Hand-over note after the customer visit: robotic lawn mower

The customer builds finished garden machines for one large garden-tool manufacturer and renegotiates its price with them every year. It wants a battery robotic lawn mower for private gardens, 20,000 a year. The machine sells in the lower middle of the market, so cost matters a great deal. Bought components should be ordinary sizes that a second supplier can quote.

What it must do:
- Keep a lawn of up to 600 m² cut, going over all of it at least twice a week, on slopes up to 20°.
- Cut at least 160 mm wide. The owner sets the height by hand, at least from 35 to 50 mm.
- Run on the manufacturer's 18 V system for 1.5 hours a charge at a mean draw of 45 W.
- Stay outdoors all season: IP44, sun, wet grass, stones and twigs.

Size and mass: at most 620 mm long, 410 mm wide and 280 mm high, so that it passes between beds and under shrubs. At most 11 kg, and one person must be able to carry it with one hand.

What it must fit: the manufacturer's dock and boundary wire already exist. The dock has two sprung pins, 20 mm apart and 57 mm above the ground, which reach up to 60 mm in behind the mower's foremost point. It charges with 21 V and 1.3 A. The mower must find its way by the wire's signal.

Safety: it will be tested to EN 50636-2-107. It must notice a touch of 30 N or less from the front, notice being lifted, and stop at one push by hand from above. Children and pets will be near it, so fingers must not reach the blades from outside.

Service: dealers want to change blades and battery with ordinary hand tools.

The choice of processes and suppliers is open.

The designer's answer:

**What the lawn and the dock ask**

At 10 kg on 20° the slope pulls with 10 × 9.81 × sin 20° = 34 N. I add 9 N for rolling in grass. The energy for a run is 45 W × 1.5 h = 68 Wh. Rough handling is taken as 3 g, or 294 N. The dock fixes the contact height. Touch, lift and stop must all work on a machine that is wet and dirty, so I want few moving seals.

**Where width and weight go**

| Choice | Taken | Why the other loses |
|---|---|---|
| Wheels | two driven at the rear, two casters in front | four driven wheels need two more gearmotors, 2 × 0.67 kg, which takes 10 kg past the 11 kg limit |
| Battery | between the gearmotors | ahead of them only 67 mm is free before the cutter's well; the pack is 70 × 95 |
| Touch and lift | a shell floating over a sealed chassis | a fixed housing needs a separate bumper and separate lift sensing |
| Cutting height | only the cutter moves | raising the chassis moves nearly the whole 10 kg and four wheel mounts |
| Blades | three light swinging blades | a rigid bar passes a stone's blow straight to the motor shaft |

Each gearmotor is 44 + 60 + 5 = 109 mm long. With the gearbox faces at x ±151, 84 mm stays free between their inner ends, and the 70 mm pack and its bay walls fit there. The heavy pieces then sit near the driven axle, which carries an estimated 7 of the 10 kg.

**Driving up the bank**

The wheels are 144 mm across. Each needs (34 + 9) N × 0.072 m / 2 = 1.5 N m. The motor gives 45 mN m; through 139:1 at 72 % that is 4.5 N m at 50 rpm, or 0.38 m/s. That is nearly three times the need. Grip is the real limit: 43 N on 7 kg asks for a friction coefficient of about 0.67. The tyres therefore have 18 straight lugs, 3.5 mm high.

The gearbox's own bearings carry the wheel, whose middle is about 16 mm outside the gearbox face. Their radial rating must be confirmed with the supplier. A lip seal runs on the 12 mm shaft.

**Cutting on 45 W**

The blade tips run on a 182 mm circle. At 0.38 m/s that covers about 249 m² an hour. The motor gives 0.17 N m at 2,800 rpm, or 50 W, as its full rating; ordinary mowing must stay well below that. Ten 18650 cells give 18 V × 5 Ah = 90 Wh, so a run uses three quarters of the pack. The dock returns that in at least 3.75 / 1.3 = 2.9 h.

A shield moves with the cutter, and its skirt reaches 10 mm below the blades at every height. Slots in its front are meant to let grass in. At 10 mm they would stop a 12 mm test finger but not a small child's, whose probe is 5.6 mm thick, so they are 5 mm wide. At the highest cut the skirt ends 60 − 10 = 50 mm above the ground, and a child's hand fits under it. A guard of 2 mm stainless sheet is therefore screwed on across the open underside. Its bars run along the line of travel, 3 mm wide and 5 mm apart, and two ties keep them from spreading. The probe is 0.6 mm too thick for either gap, and the guard lies 10 mm below the blades. At the lowest cut its screw heads clear the ground by 30 − 10 − 2 − 2 = 16 mm. The guard's rim closes the slots at the bottom, so standing grass bends under it and must spring up between the bars. Whether enough grass still comes through, and whether the clippings fall out again, must be tested.

**Raising only the cutter**

The motor stands in a threaded cup. A knob turns the nut around it through 300° on a 36 mm lead, which gives 30 mm of travel in seven clicks 5 mm apart. Keys stop the cup from turning, so its lead only bends. A rubber bellows closes the gap to the chassis.

**A shell that feels**

Four ball-ended posts carry the shell. Each centring spring is fitted 4 mm short at 7.7 N/mm, so it presses with 31 N. A post tips when the push passes 31 × 11 / 61 = 5.6 N, or 22 N for four. At the full 10 mm each spring is 1.8 mm shorter still, and the four ask for 4 × 45 × 11 / 61 = 32 N. The shell can move about 10 mm to every side. The posts' feet also slide up 8 mm against soft springs of 2 to 5 N. Magnets at nose and tail over three-axis Hall sensors tell a bump from a lift through the closed lid.

The carrying handle hangs on the rear feet. Lifting it first raises the shell's tail, which stops the blades, and then it bears directly on the chassis.

**One push stops it**

The stop button rides in the shell and its switches sit in the chassis. It swings 8°, which moves its tappet 7 mm. After a 2 mm gap it tilts a lever on the deck and lifts two magnets about 4 mm off their Hall switches. The lever's paddle is 28 mm wide, so a tappet that stands 10 mm off centre still meets it. The button also releases the hatch, whose own magnet must be present for the mower to run.

**Pieces, materials and processes**

At 20,000 a year moulds and progressive dies are justified, and they keep the assembly short.

| Pieces | Material | Process and what it asks |
|---|---|---|
| Shell, console, hatch, stop button, hub caps | ASA, for sun | injection moulding; draft, 2 to 4 mm walls |
| Lower chassis, wheels, shield, handle, battery cover | PP-GF30 | injection moulding; ribs instead of thick walls |
| Upper chassis, stop lever | PC-ABS | injection moulding; side pins for pivots |
| Motor cup, its guide, blade disc | PA6-GF30 | injection moulding |
| Height nut and its head, feet and caps of the shell posts | acetal, for sliding | injection moulding |
| Tyres, caster treads | TPE | moulded over the wheels |
| Motor flanges, drive hubs | zinc | die casting; seal bore reamed |
| Blade hub | aluminium 6061-T6 | turning |
| Blades | stainless 420 | stamped, hardened, ground |
| Hinge bracket, blade guard; charging strips | stainless 304; brass | stamping |
| Caster arms | stainless 304 | bent 8 mm rod |

Bought: gearmotors, blade motor, pack, display, switch, brake relay, eight 608 bearings, seals and standard screws.

**Dry inside, leads that reach**

The chassis halves meet on a 5 mm sponge cord in a 3.4 mm groove, a squeeze of 32 %. Caster bearings and shell posts sit outside the sealed tub. Looms run forward on both sides of the cutter. Loops in the leads let the lid be laid aside and the pack or a gearmotor be drawn out before unplugging.

**Building and mending**

Cutter, gearmotors, contacts, main board and sensor board go into the lower chassis; the finished lid closes it with 14 screws. Battery, wheels, blades, posts and casters follow. The shell, with its console, snaps on last. Six screws under the belly free the battery, and once the guard's four screws are out, one hexagon-socket screw frees each blade.

**Check against the brief**

| Target | Verdict |
|---|---|
| 620 × 410 × 280 mm | met: 560 × 369 × 252 |
| 11 kg | not shown: 10 kg is an estimate, and the straps are still to come; to be added up piece by piece |
| 600 m² twice a week | to be tested: 249 m²/h × 1.5 h = 373 m² a charge without overlap, with several charges a week |
| 20° slope | torque met; grip on wet grass to be tested, with deeper lugs or more weight on the driven axle if it slips |
| 160 mm cut | width met: 182 mm; cutting through the guard to be tested |
| 35 to 50 mm height | met: nominally 30 to 60 |
| 18 V, 45 W, 1.5 h | capacity met: 90 Wh for 68; mean draw to be tested; whether this built-in pack suits the manufacturer's system must be asked |
| IP44, sun, stones and twigs, EN 50636-2-107 | to be tested |
| Dock | position met: strips 54 mm behind the nose, within the pins' 60, at 20 mm centres, 13 mm wide, spanning the pins' height; charging to be tested |
| Boundary wire | pick-up coils are meant for the nose but not in the model yet; to be chosen for the wire's signal and tested |
| Touch under 30 N | by sum 22 N at the start, 32 N at full travel; the sensors must be set to answer well before that; to be tested |
| Lift, one-push stop | provided; to be tested |
| Fingers kept from blades | by sum, a child's probe of 5.6 mm can't pass the 5 mm gaps of slots and guard; to be tested with the probe |
| One-hand carrying | not met: handle provided, but the straps that must back up its joints are still to be worked out; strength to be tested |
| Hand tools | met: hexagon keys 2.5 and 3 mm for guard and blades, a six-lobe driver for the battery |
| Ordinary bought parts | standard sizes for bearings, seals and most screws; second quotes for both motor types still to be sought |
| Cost | not costed; pieces, moulds and assembly must be priced before release |

Weak spots, all still open:
- At the lowest cut the bellows may pull the cutter up with about 44 N. With the nut's end play that cut becomes about 31.5 mm, and the knob stiffens. If it turns too hard, the bellows need a thinner wall or more folds.
- There is no friction brake. With the main switch off, only the gearing would hold the mower on a slope. A relay on the main board therefore closes without power and shorts the wheel motors, so that the mower can only creep. Its speed at 20° is still to be worked out.
- The blade motor has no heat sink. A thermistor makes it ease off in heavy grass. Its heat in ordinary mowing must be worked out; if that is too much, the plastic cup needs a metal path for it.
- Carried by the handle, the mower hangs nose down, and the pull can pry on the rear posts' screws and ultrasonic welds. Lifted by its shell, it hangs on such welds and on snapped-in balls. Both cases need a pull test. Straps from the chassis to handle and shell must hold the mower if a weld, screw or ball gives way, with slack for the shell's float and lift. The model doesn't have them yet, and they must be in it before release. Still to be worked out are fixings in chassis, shell and handle that bear the 294 N of rough handling, lengths that allow 10 mm of float and 8 mm of lift, and a way past the handle that leaves room for the fingers.
- Some rib roots are still sharp and may need a radius after the first load tests.

design.py (build123d, millimetres) builds the pieces and their assembly, and ends with product, the parts list, where each made piece names the folder of its shop programs. Its other words: bodies: what moves as one, the first standing still; joins: how the copies of a body hold; joints: a tree, each at 0 in the pose drawn; after: joints that move first; holds_by: the pair that keeps a setting, or hand, or load; stops: copies that meet at the end of a range; loops: pins that close a linkage; couples: gears, screws, belts and cables; followers: pushed along until they touch; rolls: how it runs on the floor; springs: their two ends; cables: drawn only; order: each copy with the way it comes from, and how far; show: about six seconds of the product at work; along: threaded on before the wire is fixed; yearly: how many are made in a year; spec: the ratings, loads, sizes and flows of such a product; turn: leaves its place by turning; drives: what moves each axis. Part 1 of 4:

FILE: design.py
"""Robotic lawn mower: a floating shell over a sealed chassis, two driven wheels, two casters and a razor disc on a screw lift."""
import functools
import math
from itertools import accumulate

from build123d import *


# ---------------------------------------------------------------- axes
SIDES, THIRDS = (1, -1), (0, 120, 240)
AXLE_Y, WHEEL_R = 112, 72
WHEEL_X, WHEEL_W = 150, 35  # the wheel's inner face
CUT_Y, CUT_Z, CUT_TRAVEL = -38, 45, 15  # blade spindle; the cut runs from 30 to 60
CASTER_X, CASTER_Y, CASTER_R, CASTER_W, TRAIL = 80, -182, 40, 26, 20
POSTS = [(102, -150), (-102, -150), (80, 232), (-80, 232)]  # the shell's four mounts
FLOAT, LIFT = 10, 8  # the shell's travel to every side and upward
YAW = 0.5  # a knock on a corner can turn the shell by about 2 degrees; its joints are given less

# ---------------------------------------------------------------- mouldings and fasteners
SKIN, WALL, HULL, STOUT = 2.5, 3, 3.5, 4  # walls: console, small mouldings, upper chassis, and shell, tub and wheels
DRAFT, PIN_DRAFT, COVE = 1, 0.6, 1.5  # and the radius of the inside corners between walls
GASKET, GASKET_SET, GASKET_STOP = 3, 2, 8  # closed-cell foam, free and screwed down, and the collars that stop the screws
O_RING_SET, BONDED_SEAL = 0.77, (4.5, 5.4, 7, 1)  # a groove's depth over its cord; M4 seal: lip, ring's bore, outside, thickness
BIG, MEDIUM, SMALL, TINY = (4.2, 16), (3.5, 13), (2.9, 9.5), (2.2, 6.5)  # thread-forming screws
PILOTS = {BIG: 3.3, MEDIUM: 2.8, SMALL: 2.3, TINY: 1.8}
M4_CLEAR, PIN_D, PIN_PRESS, PIN_RUN, PIN_END, E_CLIP = 4.5, 4, 3.96, 4.2, 2.25, (3.2, 7, 0.6)  # plain pivot pins between DIN 6799 clips: groove, outside, thickness

# ---------------------------------------------------------------- shell: half outlines from tail to nose
APEX_Y, APEX_Z, ARCH_R = 80, 252, 1300  # the crown is one shallow arch
HEM_Z = 32
HEM = [(0, 280), (50, 277.5), (98, 265.5), (140, 238), (166.5, 191), (171.5, 140), (171.8, 85), (172.3, 30), (176, -15), (180, -60), (177, -125), (162.5, -194), (123, -246.5), (63, -273.5), (0, -280)]
BELT = [(0, 272.5), (48, 270), (94.5, 258.5), (134, 231), (156.5, 185), (163, 137.5), (165.5, 83), (167, 29), (170, -15), (173, -60), (171.5, -123), (157, -190), (118.5, -240.5), (61, -267), (0, -273.5)]
LEDGE = [(0, 270.5), (47.5, 268), (93, 256.5), (131.5, 229), (154, 184), (160, 137.5), (162.5, 83), (162.5, 29), (161, -15), (159.5, -60), (156.5, -121), (143.5, -182), (109, -229.5), (56.5, -255), (0, -261)]
CROWN = [(0, 262), (45, 259.5), (86, 247), (117, 219), (134.5, 178), (141, 136.5), (143.5, 83), (142, 29), (139, -15), (135, -59), (128.5, -116), (117.5, -166), (90.5, -206), (47, -226.5), (0, -231)]
RECESS = [(0, 232.5), (34, 230), (63.5, 217.5), (84, 195), (95, 165.5), (100.5, 136.5), (104, 83), (103, 29), (101, -15), (98, -59), (90, -110.5), (78, -143), (56, -164.5), (28, -175), (0, -177.5)]
OPENING = [(0, 212.5), (27, 210.5), (51.5, 202.5), (68.5, 184.5), (77, 160), (81, 136.5), (84.5, 83), (84, 29), (82, -15), (79, -59), (72.5, -108), (62.5, -134), (44, -150.5), (21.5, -157), (0, -158.5)]
BELT_Z = [192, 192, 192, 192, 192, 192, 188, 174, 156, 140, 122, 109, 101, 98, 97]
LEDGE_RISE = [7, 7, 7, 7, 7, 7, 8, 9, 6, 4, 4, 4, 4, 4, 4]
LIP_STEP = [0.3, 0.3, 0.3, 0.4, 0.5, 0.5, 0.5, 0.8, 2, 2.8, 2.4, 2.4, 2.6, 2.8, 2.8]  # the bumper lip round the front half
LIP_DROP, LIP_RISE, SKIRT_DRAFT = 26, 2, 1.2
CROWN_SINK, OPENING_SINK, FLANK_BULGE, TRUSS_SINK = 3, 13, 0.12, 19
WHEEL_ARCH_R, ARCH_PLAY, ARCH_FLARE, TAIL_Z = 86, 7, 8, (76, 92)  # the arch is longer than high, to clear the tyre in a bump
SHELL_GATE, SHELL_GATE_AT = (4, 2.9), (180.3, -72)  # a flat on each side of the hem, where the gate is cut off
DOCK_WINDOW, DOCK_Z = (64, 18), 57  # the dock's pins come in here
NOSE_MAGNET_AT, TAIL_MAGNET_AT, SHELL_MAGNET, SHELL_MAGNET_Z = (0, -196), (100, 180), (12, 4), 154  # each over a three-axis Hall sensor

# ---------------------------------------------------------------- console, which rides in the shell; a sink is a depth under the crown's arch
SEAM = 1.5  # between the shell's edge and the foot of the console's bevel
BEZEL_TOP = [(0, 200.5), (23, 199.5), (44, 192.5), (57.5, 177.5), (65.5, 156.5), (68.5, 137), (71, 83), (70.5, 29), (68.5, -15), (65.5, -59), (58.5, -106), (48.5, -125.5), (30, -134), (14, -136), (0, -136.5)]
WELL = [(0, 172.5), (27, 171.7), (49, 168.8), (58.8, 164.2), (64, 155.5), (65.7, 143), (67.2, 122), (68.6, 93), (68.7, 40), (66.9, -5), (63.5, -62), (59.8, -94), (55.3, -112), (49.6, -121), (38.7, -128.8), (27.3, -132), (0, -134.3)]
HATCH = [(0, 123.8), (27, 122.8), (49, 119.8), (60, 116), (65.3, 108), (67, 93), (67.3, 40), (65.5, -5), (62, -62), (57.6, -94), (53, -111.5), (48.3, -120), (38, -127.6), (27, -130.7), (0, -133)]
BUTTON_BACK = [(0, 171), (27, 170.3), (49, 167.4), (57.8, 163.1), (62.7, 155), (64.3, 143), (65.2, 128), (65.8, 108), (0, 80)]
BUTTON_FRONT = [(0, 125.3), (27, 124.3), (49, 121.3), (60, 117.7), (72, 110)]
BEZEL_SINK, FOOT_SINK, FLANGE_SINK, SKIRT_SINK, FLANGE_W = 6.5, 15, 16.4, 19.4, 5  # the flange shuts the seam from below
WELL_WALL, WELL_DRAFT, WELL_END, TRAY_Z = 2.2, 1.5, 154, (216, 218.5)  # the well's floor passes over the deck as the shell floats
TRAY_WINDOW, TRAY_NOTCH = [(80, 88), (80, 30), (42, -12, 20), (42, -73, 6)], (27.5, 115)  # over knob, display and keys, and round the stop lever
HATCH_BEVEL, BUTTON_BEVEL = 5.5, 4
HATCH_SINK, HATCH_EDGE_SINK, HATCH_RIM_SINK = 2, 6.5, 9
BUTTON_SINK, BUTTON_EDGE_SINK, BUTTON_Z = 1, 7, 237.5
HINGE_Y, HINGE_Z, HINGE_X, HATCH_SWING = -100, 228.2, 32, 90  # hatch, button and stop lever share one length of pin
PIVOT_Y, PIVOT_Z, BUTTON_SWING = 104, 223.5, 8
LATCH_Y, LATCH_BITE, LATCH_W, CATCH_H, EAR_T = 104.5, 1.5, 12, 5.5, 3.5
EAR_X, KEEL_DROP, KEEL_NOSE = HINGE_X + 0.3 + EAR_T / 2, 7, 20  # the hatch's deep ribs reach below and ahead of its hinge
ROCKER_X = HINGE_X - 0.3 - EAR_T / 2  # the cheeks of button and stop lever, between their lugs
BUTTON_SPRINGS, SPRING_ROOM = [(s * 44, 145) for s in SIDES], 21
TAPPET_AT, TAPPET_D, TAPPET_GAP = (0, 155), 6, 2  # under the button; it meets the stop lever's paddle wherever the shell stands
LEVER_Z, LEVER_SWING, LEVER_KNEE, PADDLE, ARM_W = 210.2, 10, 129, (28, 169), 8  # the stop lever rocks on the deck, under the button's pivot
STOP_MAGNET, STOP_MAGNET_Z, STALK_WALL = (6, 3), 206.5, 1.3  # the mower runs only while the lever's two and the hatch's lie close over the deck
STOP_MAGNETS, HATCH_MAGNET_AT, HATCH_MAGNET_Z = [(s * 53, 62) for s in SIDES], (21, 62), 209.5  # the hatch's is wide, to hold its switch through a bump
SURROUND_SCREWS = [(0, 227.5), *((s * x, y) for x, y in ((95.5, 140), (99, 30), (93, -70)) for s in SIDES), (0, -173.5)]  # from below, into the shell
SURROUND_LUG, SURROUND_PAD = (24, 20), (9, 5)
BRACKET_Y, BRACKET_L, BRACKET_T, BRACKET_BEND, BRACKET_EYE = -81.5, 17, 2, 2, 4.5
BRACKET_SCREWS, BRACKET_PEGS, CLINCH_NUT = [(s * 21, 0) for s in SIDES], [(s * 5, 2) for s in SIDES], (5.4, 0.9, 7.9, 2)  # M4: shank and body
COIL_WIRE, COIL_R, COIL_TURNS, COIL_PITCH, COIL_LEGS, COIL_PRELOAD = 1.2, 3, 16, 1.3, (22, 30), 140  # hatch spring

# ---------------------------------------------------------------- chassis; corners are (x, y, radius)
RIM_Z, FLOOR_Z, SUMP_Z, POD_Z, TUB_DRAFT = 120, 92, 42, 46, 1.5
TUB = [(120, 205, 30), (120, -105, 30), (48, -150, 25), (48, -230, 20)]
SUMP = [TUB[0], (120, 64, 7.5)]  # the deep rear part, with the gearmotors
POD = [(19, -192, 9), (27, -222, 9)]  # carries the charging strips
FRONT_WING = [(30, -215, 3), (58, -215, 3), (72, -223, 12), (90, -218, 12), (128, -150, 19), (112, -100, 3), (30, -130, 3)]
BUFFER_AT, BUFFER, BUFFER_PEG = (80, -212.5), (28, 11.5, 12), 12  # rubber rings that end a bump before the console meets knob or stop lever: outside, bore, height
TAIL_WING, WING_SKIRT_Z = [(100, 190, 3), (100, 252, 18), (60, 252, 18), (60, 190, 3)], 102
GRIP_Y, GRIP_X, GRIP_W, GRIP_Z, GRIP_TOWER = 244, 56, 16, (76, 93), 25  # the carrying handle hangs on the rear posts' feet
RIM_W, RIM_H, CORD, GROOVE_W, GROOVE_H, GATE_PAD_Y = 8.5, 7, 5, 6.2, 3.4, 15
RIM_SCREWS = [(s * x, y) for x, y in ((42, 216.5), (131.5, 168), (131.5, 52), (131.5, -22), (131.3, -90), (74, -147.5), (59.5, -205)) for s in SIDES]
PAD_X, PAD, MOTOR_SCREWS = 131, (82, 58), (60, 40)  # the gearmotor's seat
BAY_Y, BAY_TOP, PACK, CELL_D = 135, 89, (70, 95, 41), 18.4
PACK_PLUG, PACK_PLUG_Y, PLUG_WINDOW = (17, 24, 10), 158, (44, 29)
COVER, COVER_SCREWS, PAD_FOAM, PAD_ROOM = (110, 122), [(s * 47, y) for y in (52, 0, -52) for s in SIDES], (12, 91.4, 12), 66.6  # two foam strips, beside the screws
CUT_WELL_R, CUT_WELL_Z, CUT_HOLE_R, GUIDE_SCREW_R = 62, 115, 58.5, 74
TOWER_Z, BEARING = (108, 143), (8, 22, 7)  # 608-2RS
SWITCH_AT, SWITCH_BUSH, SWITCH_BEZEL, SWITCH_NUT, SWITCH_SEAL, SWITCH_Z = (78, 178.5), 22, 32, (27, 3), (25, 2), 49  # bush M22 x 1.5, in a step that guards it
CONTACT_AT, CONTACT_STUD, CONTACT_PEG, PEG_HOLE, STUD_SEAL, WAVE_WASHER = (10, -209.5), (4, 12), 9, 3.2, (7, 1.5), (9, 4.3, 0.5)
STRIP_W, STRIP_T, STRIP_BEND, STRIP_FRONT, STRIP_BACK, STRIP_H = 13, 1, 2, 15.5, 13, 28
LOOM_FORKS = [(s * 92, y) for y in (30, -30, -85) for s in SIDES]
SHOULDER_Z, DECK_Z, DECK = 150, 206, [(82, 191, 50), (82, -91, 24)]  # upper chassis
DISPLAY_Y, DISPLAY, DISPLAY_HOLES, DISPLAY_Z, PANE = 34, (80, 36), (75, 31), 194.5, (74, 26, 1)  # 16 x 2 module
KEYS, KEY_Y, KEY_D, VENT_AT = (-32, -16, 0, 16, 32), 78, 9, (-100, 45)

# ---------------------------------------------------------------- boards: size, centre, underside z, screws from the centre
BOARD_T, VH_HOLE = 1.6, 1.7
MAIN_BOARD = ((120, 140), (0, 120), 112, [(s * 32, y) for y in (-62, 2, 60) for s in SIDES])
KEYPAD_BOARD = ((122, 72), (0, 91), 193.9, [*((x, y) for x in (40, 0, -40) for y in (-29, 3)), (24, 30), (-24, 30)])
SENSOR_BOARD = ((76, 36), NOSE_MAGNET_AT, 134, [(s * 32, y) for y in (12, -12) for s in SIDES])
TAIL_BOARD = ((32, 32), (89, 171), SENSOR_BOARD[2], [(-11, 11), (0, 11), (11, -11)])  # it fits one way only
# JST plugs by reference: series, poles, x, y, turn. Only the two wheel motors share a size.
MAIN_PLUGS = {"J1": ("VH", 5, -14, 62, 0), "J2": ("VH", 4, 12, 62, 0), "J3": ("XH", 6, -53, -6, 90), "J4": ("XH", 6, 53, -6, 90), "J5": ("VH", 3, 14, -62, 0),
              "J6": ("XH", 7, -12, -63, 0), "J7": ("XH", 9, -53, -48, 90), "J8": ("VH", 2, 52, -52, 90), "J9": ("XH", 8, -53, 44, 90), "J11": ("XH", 5, 53, 11.5, 90)}
KEYPAD_PLUGS = {"J1": ("XH", 8, -38, 21, 90), "J2": ("XH", 4, -22, -28, 0)}  # on the underside
SENSOR_PLUGS = {"J1": ("XH", 9, 0, 12, 0)}  # on the underside
TAIL_PLUGS = {"J1": ("XH", 5, -5, -10, 0)}  # on the underside
PLUG_SIZES = {"XH": (2.5, 5.8, 7, 10), "VH": (3.96, 8.5, 10, 16.5)}  # pitch, depth, socket height, mated height
BRAKE_RELAY = (29, 12.7, 15.7)  # in the middle of the main board

# ---------------------------------------------------------------- drive wheels
GEARBOX, CAN, ENCODER, GEARBOX_X, GEARBOX_PCD = (42, 44), (41.8, 60), (33, 5), 151, 35  # diameter and length
SHAFT_D, SHAFT_FLAT, SHAFT_L, FLAT_FROM, SEAL, FLANGE_T, GASKET_BORE = 12, 10.5, 23, 10, (22, 7), 3.5, 43.5
HUB_AF, HUB_NECK, WEB_Z, FACE_Z, RIM_R, CAP_R = 19, 17, 20, 30.5, 64.5, 20
HUB_FIT, HUB_SEAT, HUB_FLOOR, HUB_PROUD, M6_CLEAR, WHEEL_WASHER = 0.06, 3, 3, 1, 6.6, (25, 6.4, 1.5)  # the screw clamps the hub's floor on the shaft's end
HOOK_Y, HOOK_W, HOOK_T, BARB = 18.6, 6, 1.6, 0.7  # the hub cap's two snap hooks
LUGS, LUG_W, LUG_H, LUG_PROUD, SHOULDER_R = 18, 9.5, 3.5, 1.2, 8  # straight cross lugs, whose rounded ends stand proud of the side
SIDEWALL_R, SIDEWALL, LUG_ROOT_R = 42, 4, 60  # the nearly flat side: where it starts, its angle, and where the lugs' ends rise from it

# ---------------------------------------------------------------- casters
ROD_D, ROD_BEND, ROD_OFFSET, ROD_KNEES, ROD_THREAD, COLLAR, COLLAR_BORE, TREAD_T = 8, 12, 32, (96, 76), 13, (12, 4), 8.2, 4

# ---------------------------------------------------------------- cutter; heights of the moving parts are over the blades
BLADE, BLADE_HOLE, BLADE_EYES, BLADE_BEVEL, BLADE_R, BLADE_PLAY = (35, 18, 0.6), 6.2, 15, 20, 66, 0.3
DISC_R, DISC_TOP, DISC_RIM_Z, DISC_SCREW_R, SHIELD_R, SHIELD_SCREW_R = 80, 12, 9, 14.5, 99, 32.8
HUB_FLANGE, HUB_BOSS, HUB_SPIGOT, HUB_CHAMFER, SET_SCREW_Z, SPINDLE_D = (38, 5), (20, 13.5), (14, 3), 0.5, 8.5, 8  # diameter and height
GUARD_DROP, GUARD_DRAFT, COMB_GAP, COMB_PITCH, COMB_GAPS = 10, 5, 5, 5, 25  # the shield's skirt reaches under the blades; its front is a comb, closed below by the guard's rim
GUARD_T, GUARD_BAR, GUARD_TIES, GUARD_SCREW_R, GUARD_BOSS = 2, 3, 64, 104, 13  # the sheet under the skirt; its gaps are as wide as the comb's, to stop a child's finger probe of 5.6
INSERT_D, INSERT_AF, INSERT_HEAD, INSERT_PROUD = 6.5, 7, 3, 0.2  # moulded-in brass insert M4 with a hexagon head
CUP_R, CUP_BOTTOM, CUP_FLOOR, CUP_TOP, CUP_FOOT_R = 39, 25, 3.5, 121, 46
CUTTER_MOTOR, CUTTER_PCD, CUTTER_PILOT, CUTTER_SEAL = (52, 50), 38, 25, (45, 2)
KEY_T, KEY_R, KEY_TOP, KEY_PLAY, LEAD_Z = 4, 44.5, 78, 0.4, 69
LEAD, STARTS, THREAD_H, THREAD_ROOT, THREAD_CREST, THREAD_PLAY = 36, 6, 2.5, 4.4, 1.3, 0.3
GUIDE_Z, GUIDE_FLANGE_Z, NUT_Z, NUT_ARC, DRUM_TOP, DRUM_R, STOP_POST_T = (90, 140), 116.6, 145.5, 40, 183, 45, 4.5
BELLOWS_R, BELLOWS_FOLDS, BELLOWS_T = (50.5, 57), 4, 1.4
COLLAR_Z, KNOB_SPINDLE, KNOB_R, KNOB_GRIP_R, KNOB_TOP, KNOB_SEAT, KNOB_STUB = (192, 209.6), 20, 30, 19, 229, 12, (12, 9.5)
DOGS, DOG_W, DOG_H, DOG_PLAY = (0, 110, 250), 10, 6, 1  # the play takes up the offset between the chassis halves, sideways and in height
DETENT_R, DETENT_BALL, DETENT_FLOOR, CLICKS, DIMPLE_R, O_RING = 25, 5, 194, 7, 2.4, 2.5

# ---------------------------------------------------------------- shell posts
FOOT_D, FOOT_Z, POST_BALL_Z, POST_TOP_Z, POST_SEAT_Z = 15, (108, 146), 145, 206, 185
STUD_D, STUD_BALL, STUD_GRIP, CAP_BALL, SOCKET_D, SOCKET_Z, LIFT_SEAT_Z = 6, 10, 10, 13, 18, (199, 215), 130
POST_STOP, POST_STOP_H, POST_WASHER = 12.5, 12, (25, 5.3, 1.5)  # a cone of this angle and height ends a post's swing
WELD_BITE, WELD_DEPTH, FLASH_TRAP = 0.2, 2.5, 3  # the plug's shear joint: interference a side, its length, and the depth of the foot's counterbore

# ---------------------------------------------------------------- coil springs: wire, outside, active coils, free length, fitted length
KNOB_Z = COLLAR_Z[1] + 0.4
DETENT_Z = KNOB_Z + DIMPLE_R - DETENT_BALL / math.sqrt(2)
POST_SPRING = (2.5, 22, 6, 40, POST_SEAT_Z - FOOT_Z[1] - WALL)
LIFT_SPRING = (1.1, 18.6, 6, 27, LIFT_SEAT_Z - FOOT_Z[0])  # 2 to 5 N: the light nose alone draws them through their stroke
BUTTON_SPRING = (0.7, 10, 7, 31, SPRING_ROOM)  # two under the button, one under the stop lever
DETENT_SPRING = (0.6, 4.6, 9, 15, DETENT_Z - DETENT_BALL / 2 - DETENT_FLOOR)

KNOB_SWING = 360 * CUT_TRAVEL / LEAD
POST_SWING = math.degrees(math.asin(FLOAT / (POST_TOP_Z - POST_BALL_Z)))
HUB_Z = (GEARBOX_X + FLAT_FROM + 0.5 - WHEEL_X, GEARBOX_X + SHAFT_L + HUB_FLOOR - WHEEL_X)
PIN_GRIP = 2 * (HINGE_X + EAR_T) + 1.5
BUTTON_SEAT_Z, PADDLE_Z = TRAY_Z[1] + SPRING_ROOM, DECK_Z + SPRING_ROOM
UP, DOWN = (Align.CENTER, Align.CENTER, Align.MIN), (Align.CENTER, Align.CENTER, Align.MAX)
CUT = Mode.SUBTRACT


# ================================================================ drawing aids
def tan(degrees):
    return math.tan(math.radians(degrees))


def polar(r, degrees, centre=(0, 0)):
    return centre[0] + r * math.cos(math.radians(degrees)), centre[1] + r * math.sin(math.radians(degrees))


def whole(half):
    """A symmetric outline from its right half."""
    return [*half, *((-c[0], *c[1:]) for c in reversed(half))]


def oblong(w, l, r=0, at=(0, 0)):
    return [(at[0] + i * w / 2, at[1] + j * l / 2, r) for i, j in ((1, 1), (-1, 1), (-1, -1), (1, -1))]


def corners_of(size, at=(0, 0)):
    return [c[:2] for c in oblong(*size, at=at)]


def outline(corners, inset=0, z=0):
    """A closed outline through corners (x, y) or (x, y, radius), drawn in by inset."""
    points = [Vector(c[0], c[1], z) for c in corners]
    sense = math.copysign(1, sum(a.X * b.Y - b.X * a.Y for a, b in zip(points, points[1:] + points[:1])))
    runs = []
    for k, p in enumerate(points):
        u, v = (p - points[k - 1]).normalized(), (points[(k + 1) % len(points)] - p).normalized()
        p += Vector(-u.Y - v.Y, u.X + v.X) * (sense * inset / (1 + u.dot(v)))
        if len(corners[k]) > 2 and corners[k][2]:
            r = max(corners[k][2] - inset * sense * math.copysign(1, u.cross(v).Z), 0.2)
            half = math.acos(u.dot(v)) / 2
            runs.append([p - u * r * math.tan(half), p + (v - u).normalized() * r * (1 / math.cos(half) - 1), p + v * r * math.tan(half)])
        else:
            runs.append([p])
    edges = []
    for run, following in zip(runs, runs[1:] + runs[:1]):
        if len(run) > 1:
            edges.append(Edge.make_three_point_arc(*run))
        edges.append(Edge.make_line(run[-1], following[0]))
    return Wire(edges)


def sketch(corners, plane=Plane.XY, inset=0):
    return plane * Face(outline(corners, inset))


def section(*corners):
    """Half the section of a round piece: corners (r, z) or (r, z, radius)."""
    return sketch(corners, Plane.XZ)


def prism(corners, z0, z1, draft=DRAFT, inset=0, edge=0):
    """A drafted block: the outline holds at z0 and draws in toward z1, where its edge may be rounded."""
    block = Solid.make_loft([outline(corners, inset, z0), outline(corners, inset + abs(z1 - z0) * tan(draft), z1)], ruled=True)
    return block.fillet(edge, block.edges().group_by(Axis.Z)[-1 if z1 > z0 else 0]) if edge else block


def post(at, d, z0, z1, draft=DRAFT):
    """A round boss or core pin: d holds at z0 and draws in toward z1."""
    foot, height = Plane((*at, z0), x_dir=(1, 0, 0), z_dir=(0, 0, z1 - z0)), abs(z1 - z0)
    return Solid.make_cone(d / 2, d / 2 - height * tan(draft), height, foot) if draft else Solid.make_cylinder(d / 2, height, foot)


def rib(a, b, t, z0, z1, draft=PIN_DRAFT):
    """A rib from a to b, t thick at its root z0."""
    n = Vector(a[1] - b[1], b[0] - a[0]).normalized() * (t / 2)
    return prism([(a[0] + n.X, a[1] + n.Y), (a[0] - n.X, a[1] - n.Y), (b[0] - n.X, b[1] - n.Y), (b[0] + n.X, b[1] + n.Y)], z0, z1, draft)


def slab(t, *corners):
    """A radial fin with the outline of section(); t holds at the height of its first corner and is drafted from there."""
    z0, z1 = corners[0][1], max((c[1] for c in corners), key=lambda z: abs(z - corners[0][1]))
    way = math.copysign(1, z1 - z0)
    return Solid.extrude(Pos(0, -t, 0) * section(*corners), (0, 2 * t, 0)) & rib((0, 0), (200, 0), t, z0 - way, z1 + way)


def gusset(at, degrees, r0, r1, t, z0, z1):
    """A radial rib whose edge falls from z1 at r0 to its root z0 at r1."""
    way = math.copysign(1, z1 - z0)
    return Pos(*at) * Rot(0, 0, degrees) * slab(t, (r0, z0), (r1, z0), (r1 - 0.03, z0 + way), (r0 + 1, z1), (r0 + 0.2, z1))


def pilot(at, screw, z0, z1):
    """The cored hole in which a thread-forming screw cuts its thread."""
    return post(at, PILOTS[screw], z0, z1, PIN_DRAFT)


def clearance(at, screw, z0, z1, draft=0):
    return post(at, screw[0] + 0.5, z0, z1, draft)


def ring_groove(at, seal, z, way):
    """The groove of an O-ring (bore, cord) in the face at z."""
    bore, cord = seal
    bottom = z + way * O_RING_SET * cord
    return post(at, bore + 2.5 * cord, z, bottom) - post(at, bore - 0.2, z, bottom, -DRAFT)


def cross_hole(y, z, d, reach):
    return Solid.make_cylinder(d / 2, 2 * reach, Plane((-reach, y, z), z_dir=(1, 0, 0)))


def flatted(d, over_flat, z0, z1, draft=0):
    """A round with one flat, toward +x."""
    return post((0, 0), d, z0, z1, draft) & prism(oblong(2 * d, 2 * d, at=(over_flat - 1.5 * d, 0)), z0, z1, draft)


def hexagon(across_flats):
    return [polar(across_flats / math.sqrt(3), 60 * k) for k in range(6)]


def inside_corners(part, *levels):
    """The hollow edges of a moulding that lie on these levels."""
    return [edge for edge in part.edges() if any(all(abs((edge @ t).Z - z) < 0.01 for t in (0, 0.5, 1)) for z in levels) and edge.is_interior]


def board_screws(board):
    return [(board[1][0] + x, board[1][1] + y) for x, y in board[3]]


# ================================================================ sculpted skins
def arch(y, sink=0):
    return APEX_Z - ARCH_R + math.sqrt((ARCH_R - sink) ** 2 - (y - APEX_Y) ** 2)


def under_arch(sink):
    """All that lies deeper than sink under the crown."""
    return Solid.make_cylinder(ARCH_R - sink, 600, Plane((-300, APEX_Y, APEX_Z - ARCH_R), x_dir=(0, 0, -1), z_dir=(1, 0, 0)))


def on_arch(part, sink):
    """The edges of a piece that lie at this depth under the crown."""
    return [edge for edge in part.edges() if all(abs(p.Z - arch(p.Y, sink)) < 0.01 for p in (edge @ 0, edge @ 0.5, edge @ 1))]


def level(half, z):
    return [Vector(p[0], p[1], z) for p in map(tuple, half)]


def sunk(half, sink):
    return [Vector(p[0], p[1], arch(p[1], sink)) for p in map(tuple, half)]


def headings(ring):
    """The way a half ring runs at each of its points."""
    inner = [((b - a).normalized() * (c - b).length + (c - b).normalized() * (b - a).length).normalized() for a, b, c in zip(ring, ring[1:], ring[2:])]
    return [Vector(1, 0, 0), *inner, Vector(-1, 0, 0)]


def drawn_in(ring, by, rise=0):
    by = by if isinstance(by, list) else [by] * len(ring)
    return [p + Vector(t.Y, -t.X).normalized() * d + Vector(0, 0, rise) for p, t, d in zip(ring, headings(ring), by)]


def carried_to(ring, z, draft):
    """The ring carried up or down to the level z, narrower above."""
    return level(drawn_in(ring, [(z - p.Z) * tan(draft) for p in ring]), z)


def between(a, b, share):
    return [p + (q - p) * share for p, q in zip(a, b)]


def offset_rings(rings, wall):
    """The rings of the face that lies one wall inside; the first and last ring are left out."""
    out = []
    for below, ring, above in zip(rings, rings[1:], rings[2:]):
        normals = [(t.cross(p - a).normalized(), t.cross(b - p).normalized()) for a, p, b, t in zip(below, ring, above, headings(ring))]
        out.append([p + (m + n) * (wall / (1 + m.dot(n))) for p, (m, n) in zip(ring, normals)])
    return out


def skin(bands, pace):
    """A solid from bands of two rings (ruled) or more (curved); it is closed by flat ends unless the bands go all round."""
    knots = [0, *accumulate(math.dist(a, b) for a, b in zip(pace, pace[1:]))]
    curve = lambda r: Edge.make_spline(r, [Vector((r[1] - r[0]).length / knots[1], 0, 0), Vector(-(r[-1] - r[-2]).length / (knots[-1] - knots[-2]), 0, 0)], parameters=knots, scale=False)
    faces = [f for band in bands for f in Shell.make_loft([Wire([curve(r)]) for r in band], ruled=len(band) == 2).faces()]
    faces += [f.mirror(Plane.YZ) for f in faces]
    if bands[0][0] is not bands[-1][-1]:
        faces += [Face(Wire([curve(r), curve(r).mirror(Plane.YZ)])) for r in (bands[0][0], bands[-1][-1])]
    return Solid(Shell(faces)).fix()


def ruled(*rings):
    return list(zip(rings, rings[1:]))


def straight(low, high):
    """A deep straight band, carried by rings between its edges."""
    return low, *(between(low, high, k / 5) for k in range(1, 5)), high


def blended(below, ring, above, size):
    """The three rings of a small blend over a crease."""
    a, b = ([p + (q - p).normalized() * size for p, q in zip(ring, other)] for other in (below, above))
    return a, between(between(a, b, 0.5), ring, 0.5), b


@functools.cache
def shell_rings():
    hem = level(HEM, HEM_Z)
    lip = [Vector(p.X, p.Y, z - LIP_DROP) for p, z in zip(drawn_in(hem, [(z - LIP_DROP - HEM_Z) * tan(SKIRT_DRAFT) for z in BELT_Z]), BELT_Z)]
    belt = [Vector(x, y, z) for (x, y), z in zip(BELT, BELT_Z)]
    ledge = [Vector(x, y, z + rise) for (x, y), z, rise in zip(LEDGE, BELT_Z, LEDGE_RISE)]
    crown = sunk(CROWN, CROWN_SINK)
    flank = drawn_in(between(ledge, crown, 0.5), [-FLANK_BULGE * math.dist(a, b) for a, b in zip(LEDGE, CROWN)])
    return hem, lip, drawn_in(lip, LIP_STEP, LIP_RISE), belt, ledge, flank, crown, sunk(RECESS, 0), sunk(OPENING, OPENING_SINK)


def shell_inside(wall):
    """Bands of the face that lies wall under the shell's outside, from the hem to the opening."""
    rings = shell_rings()
    hem, (lip, step, belt, ledge, flank, crown, recess) = drawn_in(rings[0], wall), offset_rings(rings, wall)
    (below, _, above), (side, _, top) = blended(step, belt, ledge, 1), blended(flank, crown, recess, 1)  # the two hollow creases are broken
    return [straight(hem, lip), (lip, step), straight(step, below), *ruled(below, above, ledge), (ledge, flank, side), *ruled(side, top, recess, drawn_in(rings[-1], 0.1 * wall, -0.8 * wall))]


@functools.cache
def shell_room():
    """The room under the shell, reaching into its wall."""
    bands = shell_inside(STOUT - 0.6)
    recess, edge = bands.pop()
    edge = between(recess, edge, 1.08)
    return skin([(level(bands[0][0], HEM_Z - 5), bands[0][0]), *bands, (recess, edge), straight(edge, carried_to(edge, SOCKET_Z[0], -5))], CROWN)


def shell_underside():
    """What lies below the hem, the wheel arches and the raised tail."""
    top, half = WHEEL_R + WHEEL_ARCH_R, WHEEL_ARCH_R * tan(45 - ARCH_FLARE / 2) + ARCH_PLAY
    side = [(-340, HEM_Z + 1), (AXLE_Y - half - (top - HEM_Z - 1) * tan(ARCH_FLARE), HEM_Z + 1, 18), (AXLE_Y - half, top, WHEEL_ARCH_R - 1), (AXLE_Y + half, top, WHEEL_ARCH_R - 1),
            (AXLE_Y + half + (top - TAIL_Z[0]) * tan(ARCH_FLARE), TAIL_Z[0], 10), (340, TAIL_Z[1]), (340, -20), (-340, -20)]
    return Solid.extrude(sketch(side, Plane.YZ.offset(-240)), (480, 0, 0))


def dock_window(reach):
    return Plane.XZ * prism(oblong(*DOCK_WINDOW, 7, (0, DOCK_Z)), -HEM[-1][1] - 10, -HEM[-1][1] + reach, -2)


def surround_pilots(margin=0):
    """The screw holes in the shell's bosses, or with margin the room about each."""
    return [post(at, PILOTS[MEDIUM] + 2 * margin, pad_z(at) - margin, pad_z(at) + MEDIUM[1] - SURROUND_PAD[1] + 0.6 + margin, PIN_DRAFT) for at in SURROUND_SCREWS]


def make_shell():
    hem, lip, step, belt, ledge, flank, crown, recess, opening = shell_rings()
    shoulder, brow = blended(flank, crown, recess, 2), blended(crown, recess, opening, 2)
    inside = shell_inside(STOUT)
    sill, _, foot = blended(belt, ledge, flank, 1)
    outside = [straight(hem, lip), (lip, step), straight(step, belt), *ruled(belt, sill, foot), (foot, flank, shoulder[0]), shoulder, (shoulder[2], brow[0]), brow, (brow[2], opening)]
    stalks = {NOSE_MAGNET_AT: (0, 180), TAIL_MAGNET_AT: (0, 68)}
    zigzag = [POSTS[2], TAIL_MAGNET_AT, *(tuple((between(crown, recess, 0.25) if k % 2 else recess)[k])[:2] for k in range(5, 11)), POSTS[0]]
    with BuildPart() as truss:  # ribs under the crown, from socket to socket
        add([rib(a, b, 2.6, APEX_Z, SOCKET_Z[0]) for a, b in zip(zigzag, zigzag[1:])] + [post(at, 3.4, APEX_Z, SOCKET_Z[0], PIN_DRAFT) for at in zigzag])
        add(under_arch(TRUSS_SINK), mode=CUT)
        add([post(at, SOCKET_D + 4, SOCKET_Z[0], APEX_Z, -PIN_DRAFT) for at in POSTS[::2]])
        add([post(at, SOCKET_D, SOCKET_Z[0], APEX_Z, PIN_DRAFT) for at in POSTS[::2]], mode=CUT)
        add([rib(polar(SOCKET_D / 2 + 1, 0, at), polar(SOCKET_D / 2 + 1, 180, at), 1.4, SOCKET_Z[1], APEX_Z, -PIN_DRAFT) for at in POSTS[::2]])
        add(shell_room(), mode=Mode.INTERSECT)
        mirror(about=Plane.YZ)
    with BuildPart() as stalk:  # they carry the magnets that tell bumps and lifting
        for at, braces in stalks.items():
            add(prism([polar(SHELL_MAGNET[0] / 2 + 2, 45 * (k + 0.5), at) for k in range(8)], SHELL_MAGNET_Z, APEX_Z, -PIN_DRAFT))
            add([gusset(at, a, SHELL_MAGNET[0] / 2 + 0.5, 34, 2, arch(at[1]), SHELL_MAGNET_Z + 22) for a in braces])
        add([post(at, 7, pad_z(at), APEX_Z, -DRAFT) for at in SURROUND_SCREWS])  # bosses for the console
        add(shell_room(), mode=Mode.INTERSECT)
    bores = [stalk_bore(at, SHELL_MAGNET, SHELL_MAGNET_Z, APEX_Z) for at in stalks]
    with BuildPart() as under:
        add([*truss.solids(), *stalk.solids()])
        add(bores, mode=CUT)
    with BuildPart() as shell:
        add(skin([*outside, (opening, inside[-1][-1]), *(band[::-1] for band in inside[::-1]), (inside[0][0], hem)], CROWN))
        add([prism(oblong(2, SHELL_GATE[0] + 1, at=(s * (SHELL_GATE_AT[0] - 1), SHELL_GATE_AT[1])), HEM_Z, HEM_Z + 1 + WALL, 0) for s in SIDES])
        add([shell_underside(), dock_window(5)], mode=CUT)
        add(under.solids())
        add(surround_pilots(), mode=CUT)
    return shell.part


def bevelled(edge, top, top_sink, pace, wall=0):
    """A cap of the console: upright to the ring edge, then a bevel that meets the arch at top_sink; with wall, the room inside it."""
    rings = [carried_to(edge, DECK_Z - 20, 2), edge, between(edge, top, 1.35)]
    if wall:
        rings = offset_rings([drawn_in(rings[0], -0.35, -10), *rings, between(edge, top, 2)], wall)
        rings[0] = level(rings[0], DECK_Z - 25)
    return skin(ruled(*rings, carried_to(rings[-1], APEX_Z + 5, 0)), pace) & under_arch(top_sink + wall)


@functools.cache
def surround_body(wall=0):
    foot = sunk(drawn_in(level(OPENING, 0), SEAM), FOOT_SINK)
    return bevelled(foot, sunk(BEZEL_TOP, BEZEL_SINK), BEZEL_SINK, OPENING, wall)


@functools.cache
def well(grown=0, z0=DECK_Z):
    """The opening that the hatch and the stop button lie in."""
    rim = drawn_in(level(WELL, arch(APEX_Y, BEZEL_SINK) - 9.5), -grown)
    return skin(ruled(carried_to(rim, z0, -WELL_DRAFT), carried_to(rim, APEX_Z, -WELL_DRAFT)), WELL)


def behind_well():
    return prism(oblong(200, 100, at=(0, WELL_END + 50)), DECK_Z, APEX_Z + 1, 3)


def pad_z(at):
    """The level at which a lug of the surround bears on its boss in the shell."""
    return round(arch(at[1], FLANGE_SINK) + 1, 1)


def surround_lug(at):
    """A lug's outline, from the surround's skirt to beyond its screw."""
    (length, width), way = SURROUND_LUG, Vector(at[0], 0 if at[0] else at[1]).normalized()
    middle = Vector(at) + way * (SURROUND_PAD[0] / 2 + 2 - length / 2)
    return oblong(*((length, width) if at[0] else (width, length)), 5, (middle.X, middle.Y))


def bracket_places(spots):
    return [(x, BRACKET_Y + y) for x, y in spots]


def pivot_lugs(z0, z1):
    return [prism(oblong(4, 11, at=(s * (HINGE_X + 2.05), PIVOT_Y)), z0 - 1, z1, PIN_DRAFT) for s in SIDES]


def spring_seat(at, z):
    return post(at, BUTTON_SPRING[1] + 4, z, z + 4) - post(at, BUTTON_SPRING[1] + 0.6, z, z + 4, -DRAFT)


def make_console_surround():
    """Bevel and rear panel in the shell's opening, with the well whose floor carries the hatch's hinge and the stop button."""
    (z0, z1), (notch_x, notch_y), front = TRAY_Z, TRAY_NOTCH, HINGE_Y + KEEL_DROP
    edge = drawn_in(level(OPENING, DECK_Z), -FLANGE_W)
    with BuildPart() as flange:
        add(skin(ruled(edge, carried_to(edge, APEX_Z, DRAFT)), OPENING))
        add([prism(surround_lug(at), DECK_Z - 5, APEX_Z - 1) for at in SURROUND_SCREWS])
        add(under_arch(FLANGE_SINK), mode=Mode.INTERSECT)
    with BuildPart() as floor:
        add(prism(oblong(150, WELL_END - 1 - front, at=(0, (WELL_END - 1 + front) / 2)), z0, z1, 0))
        add([prism(whole(TRAY_WINDOW), z0, z1, 0), prism(oblong(2 * notch_x, 100, 6, (0, notch_y + 50)), z0, z1, 0)], mode=CUT)
        add(well(WELL_WALL / 2), mode=Mode.INTERSECT)
        add(prism(oblong(2 * EAR_X + 30, SKIN, at=(0, front + SKIN / 2)), z0, z0 - 5.5))  # an apron stiffens its edge, on which the open hatch stops
        add([*pivot_lugs(z1, PIVOT_Z + 5), *(spring_seat(at, z1) for at in BUTTON_SPRINGS), *(post(at, PEG_HOLE - 0.2, z1, z1 + BRACKET_T, 3) for at in bracket_places(BRACKET_PEGS))])
        add([cross_hole(PIVOT_Y, PIVOT_Z, PIN_PRESS, HINGE_X + 5), *(post(at, M4_CLEAR, z0, z1, 0) for at in bracket_places(BRACKET_SCREWS))], mode=CUT)  # the pin is tight here, so that only the button wears
    with BuildPart() as wall:  # open behind, where the button swings
        add(well(WELL_WALL, z0))
        add([behind_well(), cross_hole(PIVOT_Y, PIVOT_Z, M4_CLEAR, 80)], mode=CUT)
        add(surround_body(SKIN / 2), mode=Mode.INTERSECT)
    with BuildPart() as surround:
        add([surround_body(), flange.part])
        add([surround_body(SKIN), under_arch(SKIRT_SINK)], mode=CUT)
        add(wall.part)
        add(well(), mode=CUT)
        add(floor.solids())
        for at in SURROUND_SCREWS:  # flat pads for the screws
            top, (d, t) = pad_z(at), SURROUND_PAD
            add([post(at, d, top - t / 2, z) for z in (top, top - t)])
            add([clearance(at, MEDIUM, top - t / 2, z, -DRAFT) for z in (top, top - t)], mode=CUT)
    return surround.part


@functools.cache
def hatch_body(wall=0):
    edge = sunk(HATCH, HATCH_EDGE_SINK)
    return bevelled(edge, sunk(drawn_in(edge, HATCH_BEVEL), HATCH_SINK), HATCH_SINK, HATCH, wall)


def latch_window(y0, y1):
    return Plane.XZ * prism(oblong(LATCH_W + 2, 4.4, at=(0, BUTTON_Z + 2.2)), -y0, -y1, 0)


def stalk_bore(at, magnet, z, top):
    """The pocket of a magnet whose face lies at z, and the core of the stalk over it."""
    return post(at, magnet[0] + 0.15, z, z + magnet[1], 0) + post(at, magnet[0] - 0.8, z, top, PIN_DRAFT)

def make_hatch():
    ribs_from, ribs_to, half, catch = -108, 110, 48, BUTTON_Z - CATCH_H
    keel = [(HINGE_Y - 30, HINGE_Z - KEEL_DROP), (HINGE_Y + 10, HINGE_Z - KEEL_DROP), (ribs_to + 1, arch(ribs_to, HATCH_SINK + SKIN + 3.5)), (ribs_to + 1, APEX_Z), (HINGE_Y - 30, APEX_Z)]
    with BuildPart() as ribs:
        add([rib((x, ribs_from), (x, ribs_to), 1.7, APEX_Z - HATCH_SINK, HINGE_Z) for x in (-half, half)])
        add([rib((x, HINGE_Y + 12), (x, LATCH_Y - 2), 1.7, APEX_Z - HATCH_SINK, HINGE_Z) for x in (-LATCH_W / 2 - 3, LATCH_W / 2 + 3)])
        add(rib((-LATCH_W / 2 - 6.6, HINGE_Y + 12), (-LATCH_W / 2 - 6.6, HINGE_Y + 36), 1.7, APEX_Z - HATCH_SINK, HINGE_Z))  # keeps the spring's leg in its channel
        add([rib((-half, y), (half, y), 1.7, APEX_Z - HATCH_SINK, HINGE_Z) for y in range(-56, 90, 35)])
        add(under_arch(HATCH_SINK + SKIN + 3.5), mode=CUT)
        for x in (EAR_X, -EAR_X):  # hinge ears
            add(prism(oblong(EAR_T, 10, at=(x, HINGE_Y)), HINGE_Z, APEX_Z, -PIN_DRAFT) + prism(oblong(EAR_T, 10, at=(x, HINGE_Y)), HINGE_Z, HINGE_Z - 4.5, PIN_DRAFT))
        add(prism(oblong(LATCH_W + 12, 2.6, at=(0, LATCH_Y - 1.3)), catch, APEX_Z, -PIN_DRAFT))  # the catch
        extrude(sketch([(LATCH_Y - 1.8, catch - 0.1), (LATCH_Y + 0.3, catch - 0.1), (LATCH_Y + 0.3, catch + 3)], Plane.YZ), LATCH_W + 2, both=True, mode=CUT)
        add(post(HATCH_MAGNET_AT, SHELL_MAGNET[0] + 2 * STALK_WALL, HATCH_MAGNET_Z, APEX_Z, -PIN_DRAFT))  # its magnet tells that the hatch is shut
        add([latch_window(LATCH_Y - 4, LATCH_Y + 1), stalk_bore(HATCH_MAGNET_AT, SHELL_MAGNET, HATCH_MAGNET_Z, APEX_Z)], mode=CUT)
        add(under_arch(HATCH_SINK + 1), mode=Mode.INTERSECT)
    with BuildPart() as hatch:
        add(hatch_body())
        add([hatch_body(SKIN), under_arch(HATCH_RIM_SINK)], mode=CUT)
        for x in (EAR_X, -EAR_X):  # deep ribs, whose noses end the swing
            add(Solid.extrude(sketch(keel, Plane.YZ.offset(-half)), (2 * half, 0, 0)) & rib((x, HINGE_Y - KEEL_NOSE), (x, ribs_to), 2.2, APEX_Z - HATCH_SINK, TRAY_Z[0]) & under_arch(HATCH_SINK + 1))
        fillet([edge for edge in on_arch(hatch.part, HATCH_SINK + SKIN) if abs(abs(edge.center().X) - EAR_X) < EAR_T / 2 and HINGE_Y - KEEL_NOSE - 0.1 < edge.center().Y < ribs_to + 0.1], SKIN / 4)
        add(ribs.solids())
        add(cross_hole(HINGE_Y, HINGE_Z, PIN_RUN, HINGE_X + 6), mode=CUT)
    return hatch.part


@functools.cache
def button_body(wall=0):
    """The stop button's cap; its front is hollowed to the hatch's rear edge."""
    edge = sunk(BUTTON_BACK, BUTTON_EDGE_SINK)
    cap = bevelled(edge, sunk(drawn_in(edge, BUTTON_BEVEL), BUTTON_SINK), BUTTON_SINK, BUTTON_BACK, wall)
    front = [(-x, y) for x, y in BUTTON_FRONT[:0:-1]] + BUTTON_FRONT
    edge_z, bevel = arch(BUTTON_FRONT[0][1], BUTTON_EDGE_SINK) - 0.4 * wall, BUTTON_BEVEL / (BUTTON_EDGE_SINK - BUTTON_SINK)
    rings = []
    for z, back in ((DECK_Z - 30, -2), (edge_z, 0), (APEX_Z + 6, (APEX_Z + 6 - edge_z) * bevel)):
        line = [Vector(x, y + back + wall, z) for x, y in front]
        rings.append(Wire([Edge.make_spline(line), *Wire.make_polygon([line[-1], (90, 40, z), (-90, 40, z), line[0]], close=False).edges()]))
    return cap - Solid.make_loft(rings, ruled=True)


def landing(y, pivot_z, swing, z):
    """The height at which a point at y must stand, to come down on the level z at the end of its swing about the pivot."""
    return pivot_z + ((y - PIVOT_Y) * math.sin(math.radians(swing)) - pivot_z + z) / math.cos(math.radians(swing))


def make_stop_button():
    toe, heel, wall, floor = PIVOT_Y - 13, PIVOT_Y + 30, BUTTON_FRONT[0][1], TRAY_Z[1]
    tongue = [(ROCKER_X + 2, wall + 0.5), (ROCKER_X + 2, toe - 2), (ROCKER_X - 4, toe - 2), (ROCKER_X - 4, LATCH_Y + 1), (LATCH_W / 2, LATCH_Y + 1), (LATCH_W / 2, LATCH_Y - LATCH_BITE)]
    sole = [(toe - 1, BUTTON_Z + 1), (toe, floor), (toe + 3, floor), (toe + 5, floor + 0.7), (PIVOT_Y, floor + 0.7), (heel, landing(heel, PIVOT_Z, BUTTON_SWING, floor)), (heel + 8, APEX_Z), (wall + 0.5, APEX_Z), (wall - 0.5, BUTTON_Z + 1)]
    all_round, tip = oblong(200, 200, at=(0, heel)), PADDLE_Z + SKIN + TAPPET_GAP
    with BuildPart() as under:  # rockers whose toes and heels stop on the well's floor, spring pockets and the tappet
        for side in SIDES:
            add(Solid.extrude(sketch(sole, Plane.YZ.offset(-40)), (80, 0, 0)) & rib((side * ROCKER_X, toe - 5), (side * ROCKER_X, heel + 15), EAR_T, APEX_Z + 1, floor - 1))
        add(cross_hole(PIVOT_Y, PIVOT_Z, PIN_RUN, HINGE_X), mode=CUT)
        for at in BUTTON_SPRINGS:
            add(post(at, BUTTON_SPRING[1] + 3.6, BUTTON_SEAT_Z - 3.5, APEX_Z, -DRAFT) - post(at, BUTTON_SPRING[1] + 1, BUTTON_SEAT_Z - 3.5, APEX_Z))
            add(rib(polar(6, 0, at), polar(6, 180, at), 1.5, BUTTON_SEAT_Z, APEX_Z, -PIN_DRAFT))
        for angle in (0, 90):
            add(Pos(*TAPPET_AT) * Rot(0, 0, angle) * slab(1.7, (-TAPPET_D, APEX_Z), (-TAPPET_D / 2, tip, TAPPET_D / 2 - 0.5), (TAPPET_D / 2, tip, TAPPET_D / 2 - 0.5), (TAPPET_D, APEX_Z)))
        add(prism(all_round, BUTTON_SEAT_Z + 1, APEX_Z + 1, 0) - button_body(SKIN / 2), mode=CUT)
    with BuildPart() as button:
        add(button_body())
        add([button_body(SKIN), prism(all_round, BUTTON_Z, 100, 0)], mode=CUT)
        fillet(on_arch(button.part, BUTTON_SINK + SKIN), COVE)
        add(prism(whole(tongue), BUTTON_Z, BUTTON_Z + WALL, 2))  # the hook that holds the hatch
        extrude(sketch([(LATCH_Y - LATCH_BITE - 0.1, BUTTON_Z + 0.8), (LATCH_Y + 0.4, BUTTON_Z + WALL + 0.1), (LATCH_Y - LATCH_BITE - 0.1, BUTTON_Z + WALL + 0.1)], Plane.YZ), LATCH_W / 2 + 1, both=True, mode=CUT)
        add(under.solids())
    return button.part


def lever_underside():
    """(y, z) along the stop lever: flat under the arms, up to the knee that ends its swing, and up to the paddle."""
    knee = LEVER_KNEE + SKIN
    return [(STOP_MAGNETS[0][1] - ARM_W, STOP_MAGNET_Z), (PIVOT_Y + 1, STOP_MAGNET_Z), (knee, landing(knee, LEVER_Z, LEVER_SWING, DECK_Z)), (knee + 1.5, PADDLE_Z, 1.5), (PADDLE[1], PADDLE_Z)]


def across_lever(corners, half=70):
    return Solid.extrude(sketch(corners, Plane.YZ.offset(-half)), (2 * half, 0, 0))


def make_stop_lever():
    """The button presses its paddle, which lifts the two magnets in its arms off the deck."""
    (x, y), under, bar, half = STOP_MAGNETS[0], lever_underside(), (PIVOT_Y - 18, PIVOT_Y - 8), PADDLE[0] / 2
    (_, low), _, (knee, knee_z), _, (end, _) = under
    upper = [(end, PADDLE_Z + SKIN), (LEVER_KNEE + 1.7, PADDLE_Z + SKIN, 1.5 + SKIN), (LEVER_KNEE + 0.2, knee_z + SKIN - 0.4, 1.2), (PIVOT_Y + 1, low + SKIN), (under[0][0], low + SKIN)]
    side, arm, cheek = ROCKER_X + EAR_T / 2 + 0.1, (x - ARM_W / 2, x + ARM_W / 2), LEVER_Z + 3.6
    plan = [(half, end + 1), (half, LEVER_KNEE - 4, 3), (side, LEVER_KNEE - 4), (side, bar[1], 1), (arm[1], bar[1], 6), (arm[1], y), (arm[0], y), (arm[0], bar[0], 3)]
    with BuildPart() as lever:
        add(across_lever([*under, *upper]))
        add(prism(whole(plan), low, PADDLE_Z + WALL, PIN_DRAFT), mode=Mode.INTERSECT)
        add(prism(oblong(2 * ROCKER_X - EAR_T - 1, 13, 1, (0, PIVOT_Y - 1)), low, cheek, -DRAFT), mode=CUT)  # clears the pin
        for s in SIDES:
            add(across_lever([(bar[0] + 2, low + 1), (PIVOT_Y + 1, low + 1), (LEVER_KNEE - 6, knee_z), (LEVER_KNEE - 6.3, cheek), (PIVOT_Y - 3, cheek), (bar[0] + 2.1, low + SKIN + 0.5)]) & rib((s * ROCKER_X, bar[0]), (s * ROCKER_X, knee), EAR_T, low, cheek + 1))
            add(across_lever([(knee - 1, knee_z + 2), (end - 2, PADDLE_Z - 1), (end - 1.9, PADDLE_Z + 1), (knee + 1, PADDLE_Z + 1)]) & rib((s * (half - 2), knee - 2), (s * (half - 2), end), 2, PADDLE_Z + 1, knee_z))
        add(post(TAPPET_AT, BUTTON_SPRING[1] + 4.4, PADDLE_Z, PADDLE_Z - 3.5) - post(TAPPET_AT, BUTTON_SPRING[1] + 0.8, PADDLE_Z, PADDLE_Z - 3.5, -DRAFT))
        for at in STOP_MAGNETS:  # cups, whose rims rest on the deck
            add([post(at, STOP_MAGNET[0] + 2 * STALK_WALL + 0.4, low, z) for z in (DECK_Z, low + STOP_MAGNET[1] + 1.5)])
            add(post(at, STOP_MAGNET[0] + 0.15, DECK_Z, low + STOP_MAGNET[1], 0), mode=CUT)
        add(cross_hole(PIVOT_Y, LEVER_Z, PIN_RUN, HINGE_X), mode=CUT)
    return lever.part


# ================================================================ chassis
@functools.cache
def tub_body(wall=0):
    """The sealed tub, or with wall the room inside it."""
    with BuildPart() as tub:
        add(prism(whole(TUB), RIM_Z, FLOOR_Z + wall, TUB_DRAFT, wall, 6 - wall))
        add(prism(whole(SUMP), RIM_Z, SUMP_Z + wall, TUB_DRAFT, wall, 6 - wall))
        add(prism(whole(POD), FLOOR_Z + 2 * STOUT, POD_Z + wall, TUB_DRAFT, wall, 5 - wall))
        add(post((0, CUT_Y), 2 * (CUT_WELL_R + wall), FLOOR_Z - 1, CUT_WELL_Z - STOUT + wall, 2), mode=CUT)
        add(prism(oblong(PACK[0] + 1.2, PACK[1] + 1.2, 2, (0, BAY_Y)), BAY_TOP + wall, SUMP_Z - 1, -DRAFT, -wall), mode=CUT)
        add(prism(oblong(SWITCH_BEZEL + 3, 2 * SWITCH_BEZEL + 3, 2, (SWITCH_AT[0], SWITCH_AT[1] + SWITCH_BEZEL / 2)), SWITCH_Z + wall, SUMP_Z - 1, -2, -wall), mode=CUT)
        if not wall:
            fillet([edge for edge in inside_corners(tub.part, FLOOR_Z, CUT_WELL_Z - STOUT) if edge.center().Y < SUMP[1][1] - STOUT], COVE)
    return tub.part


def motor_seat(side):
    """The plane of a gearmotor's seat: origin on the axle, z outward."""
    return Plane((side * PAD_X, AXLE_Y, WHEEL_R), x_dir=(0, side, 0), z_dir=(side, 0, 0))


@functools.cache
def motor_pad_pockets():
    """What a side core takes out of a gearmotor's seat, about that seat."""
    deep = -18
    with BuildPart() as pockets:
        add(prism(oblong(PAD[0] - 7, RIM_Z - SUMP_Z - 2 * WALL, 3, (0, (RIM_Z + SUMP_Z) / 2 - WHEEL_R)), 0, deep))
        add(post((0, 0), GEARBOX[0] + 7, 0, deep, -DRAFT), mode=CUT)
        add([post(at, 9, 0, deep, -DRAFT) for at in corners_of(MOTOR_SCREWS)], mode=CUT)
        add([rib(polar(20, a), polar(60, a), 2, 0, deep, -PIN_DRAFT) for a in (0, 35, 90, 145, 180, 215, 270, 325)], mode=CUT)
    return pockets.part


def motor_pad_holes():
    return [post((0, 0), GEARBOX[0] + 1.2, 0, -20), *(pilot(at, BIG, 0, FLANGE_T - BIG[1]) for at in corners_of(MOTOR_SCREWS))]


def guide_screws():
    return [polar(GUIDE_SCREW_R, 45 + 90 * k, (0, CUT_Y)) for k in range(4)]


def cover_screws():
    return [(x, BAY_Y + y) for x, y in COVER_SCREWS]


def buffer_places():
    return [(s * BUFFER_AT[0], BUFFER_AT[1]) for s in SIDES]


def post_boss(at):
    """Guide of a post's foot, with the lift spring's pocket under it."""
    bore, pocket = FOOT_D / 2 + 0.15, LIFT_SPRING[1] / 2 + 0.7
    return Pos(*at) * Solid.revolve(section((pocket + 0.3, RIM_Z - STOUT), (pocket + 3.2, RIM_Z - STOUT), (pocket + 3.2, RIM_Z), (pocket + 2.8, LIFT_SEAT_Z + WALL), (bore + 3, LIFT_SEAT_Z + WALL), (bore + 2.7, FOOT_Z[1]), (bore, FOOT_Z[1]), (bore + 0.15, LIFT_SEAT_Z), (pocket, LIFT_SEAT_Z)), 360, Axis.Z)


def bearing_sleeve(z0, z1, widest):
    """A hub with a 608 seat at each end, parted at the height widest; the upper seat is deeper, so that the nut can't preload the pair."""
    seat, r, deep = BEARING[1] / 2 - 0.04, BEARING[1] / 2 + 2.9, BEARING[2]
    return section((seat + 0.5, z0), (r - (widest - z0) * tan(DRAFT), z0), (r, widest), (r - (z1 - widest) * tan(DRAFT), z1), (seat + 0.5, z1), (seat, z1 - 0.5), (seat, z1 - deep - 0.3), (seat - 1.2, z1 - deep - 0.3), (seat - 1.35, widest),
                   (seat - 1.2, z0 + deep), (seat, z0 + deep), (seat, z0 + 0.5))
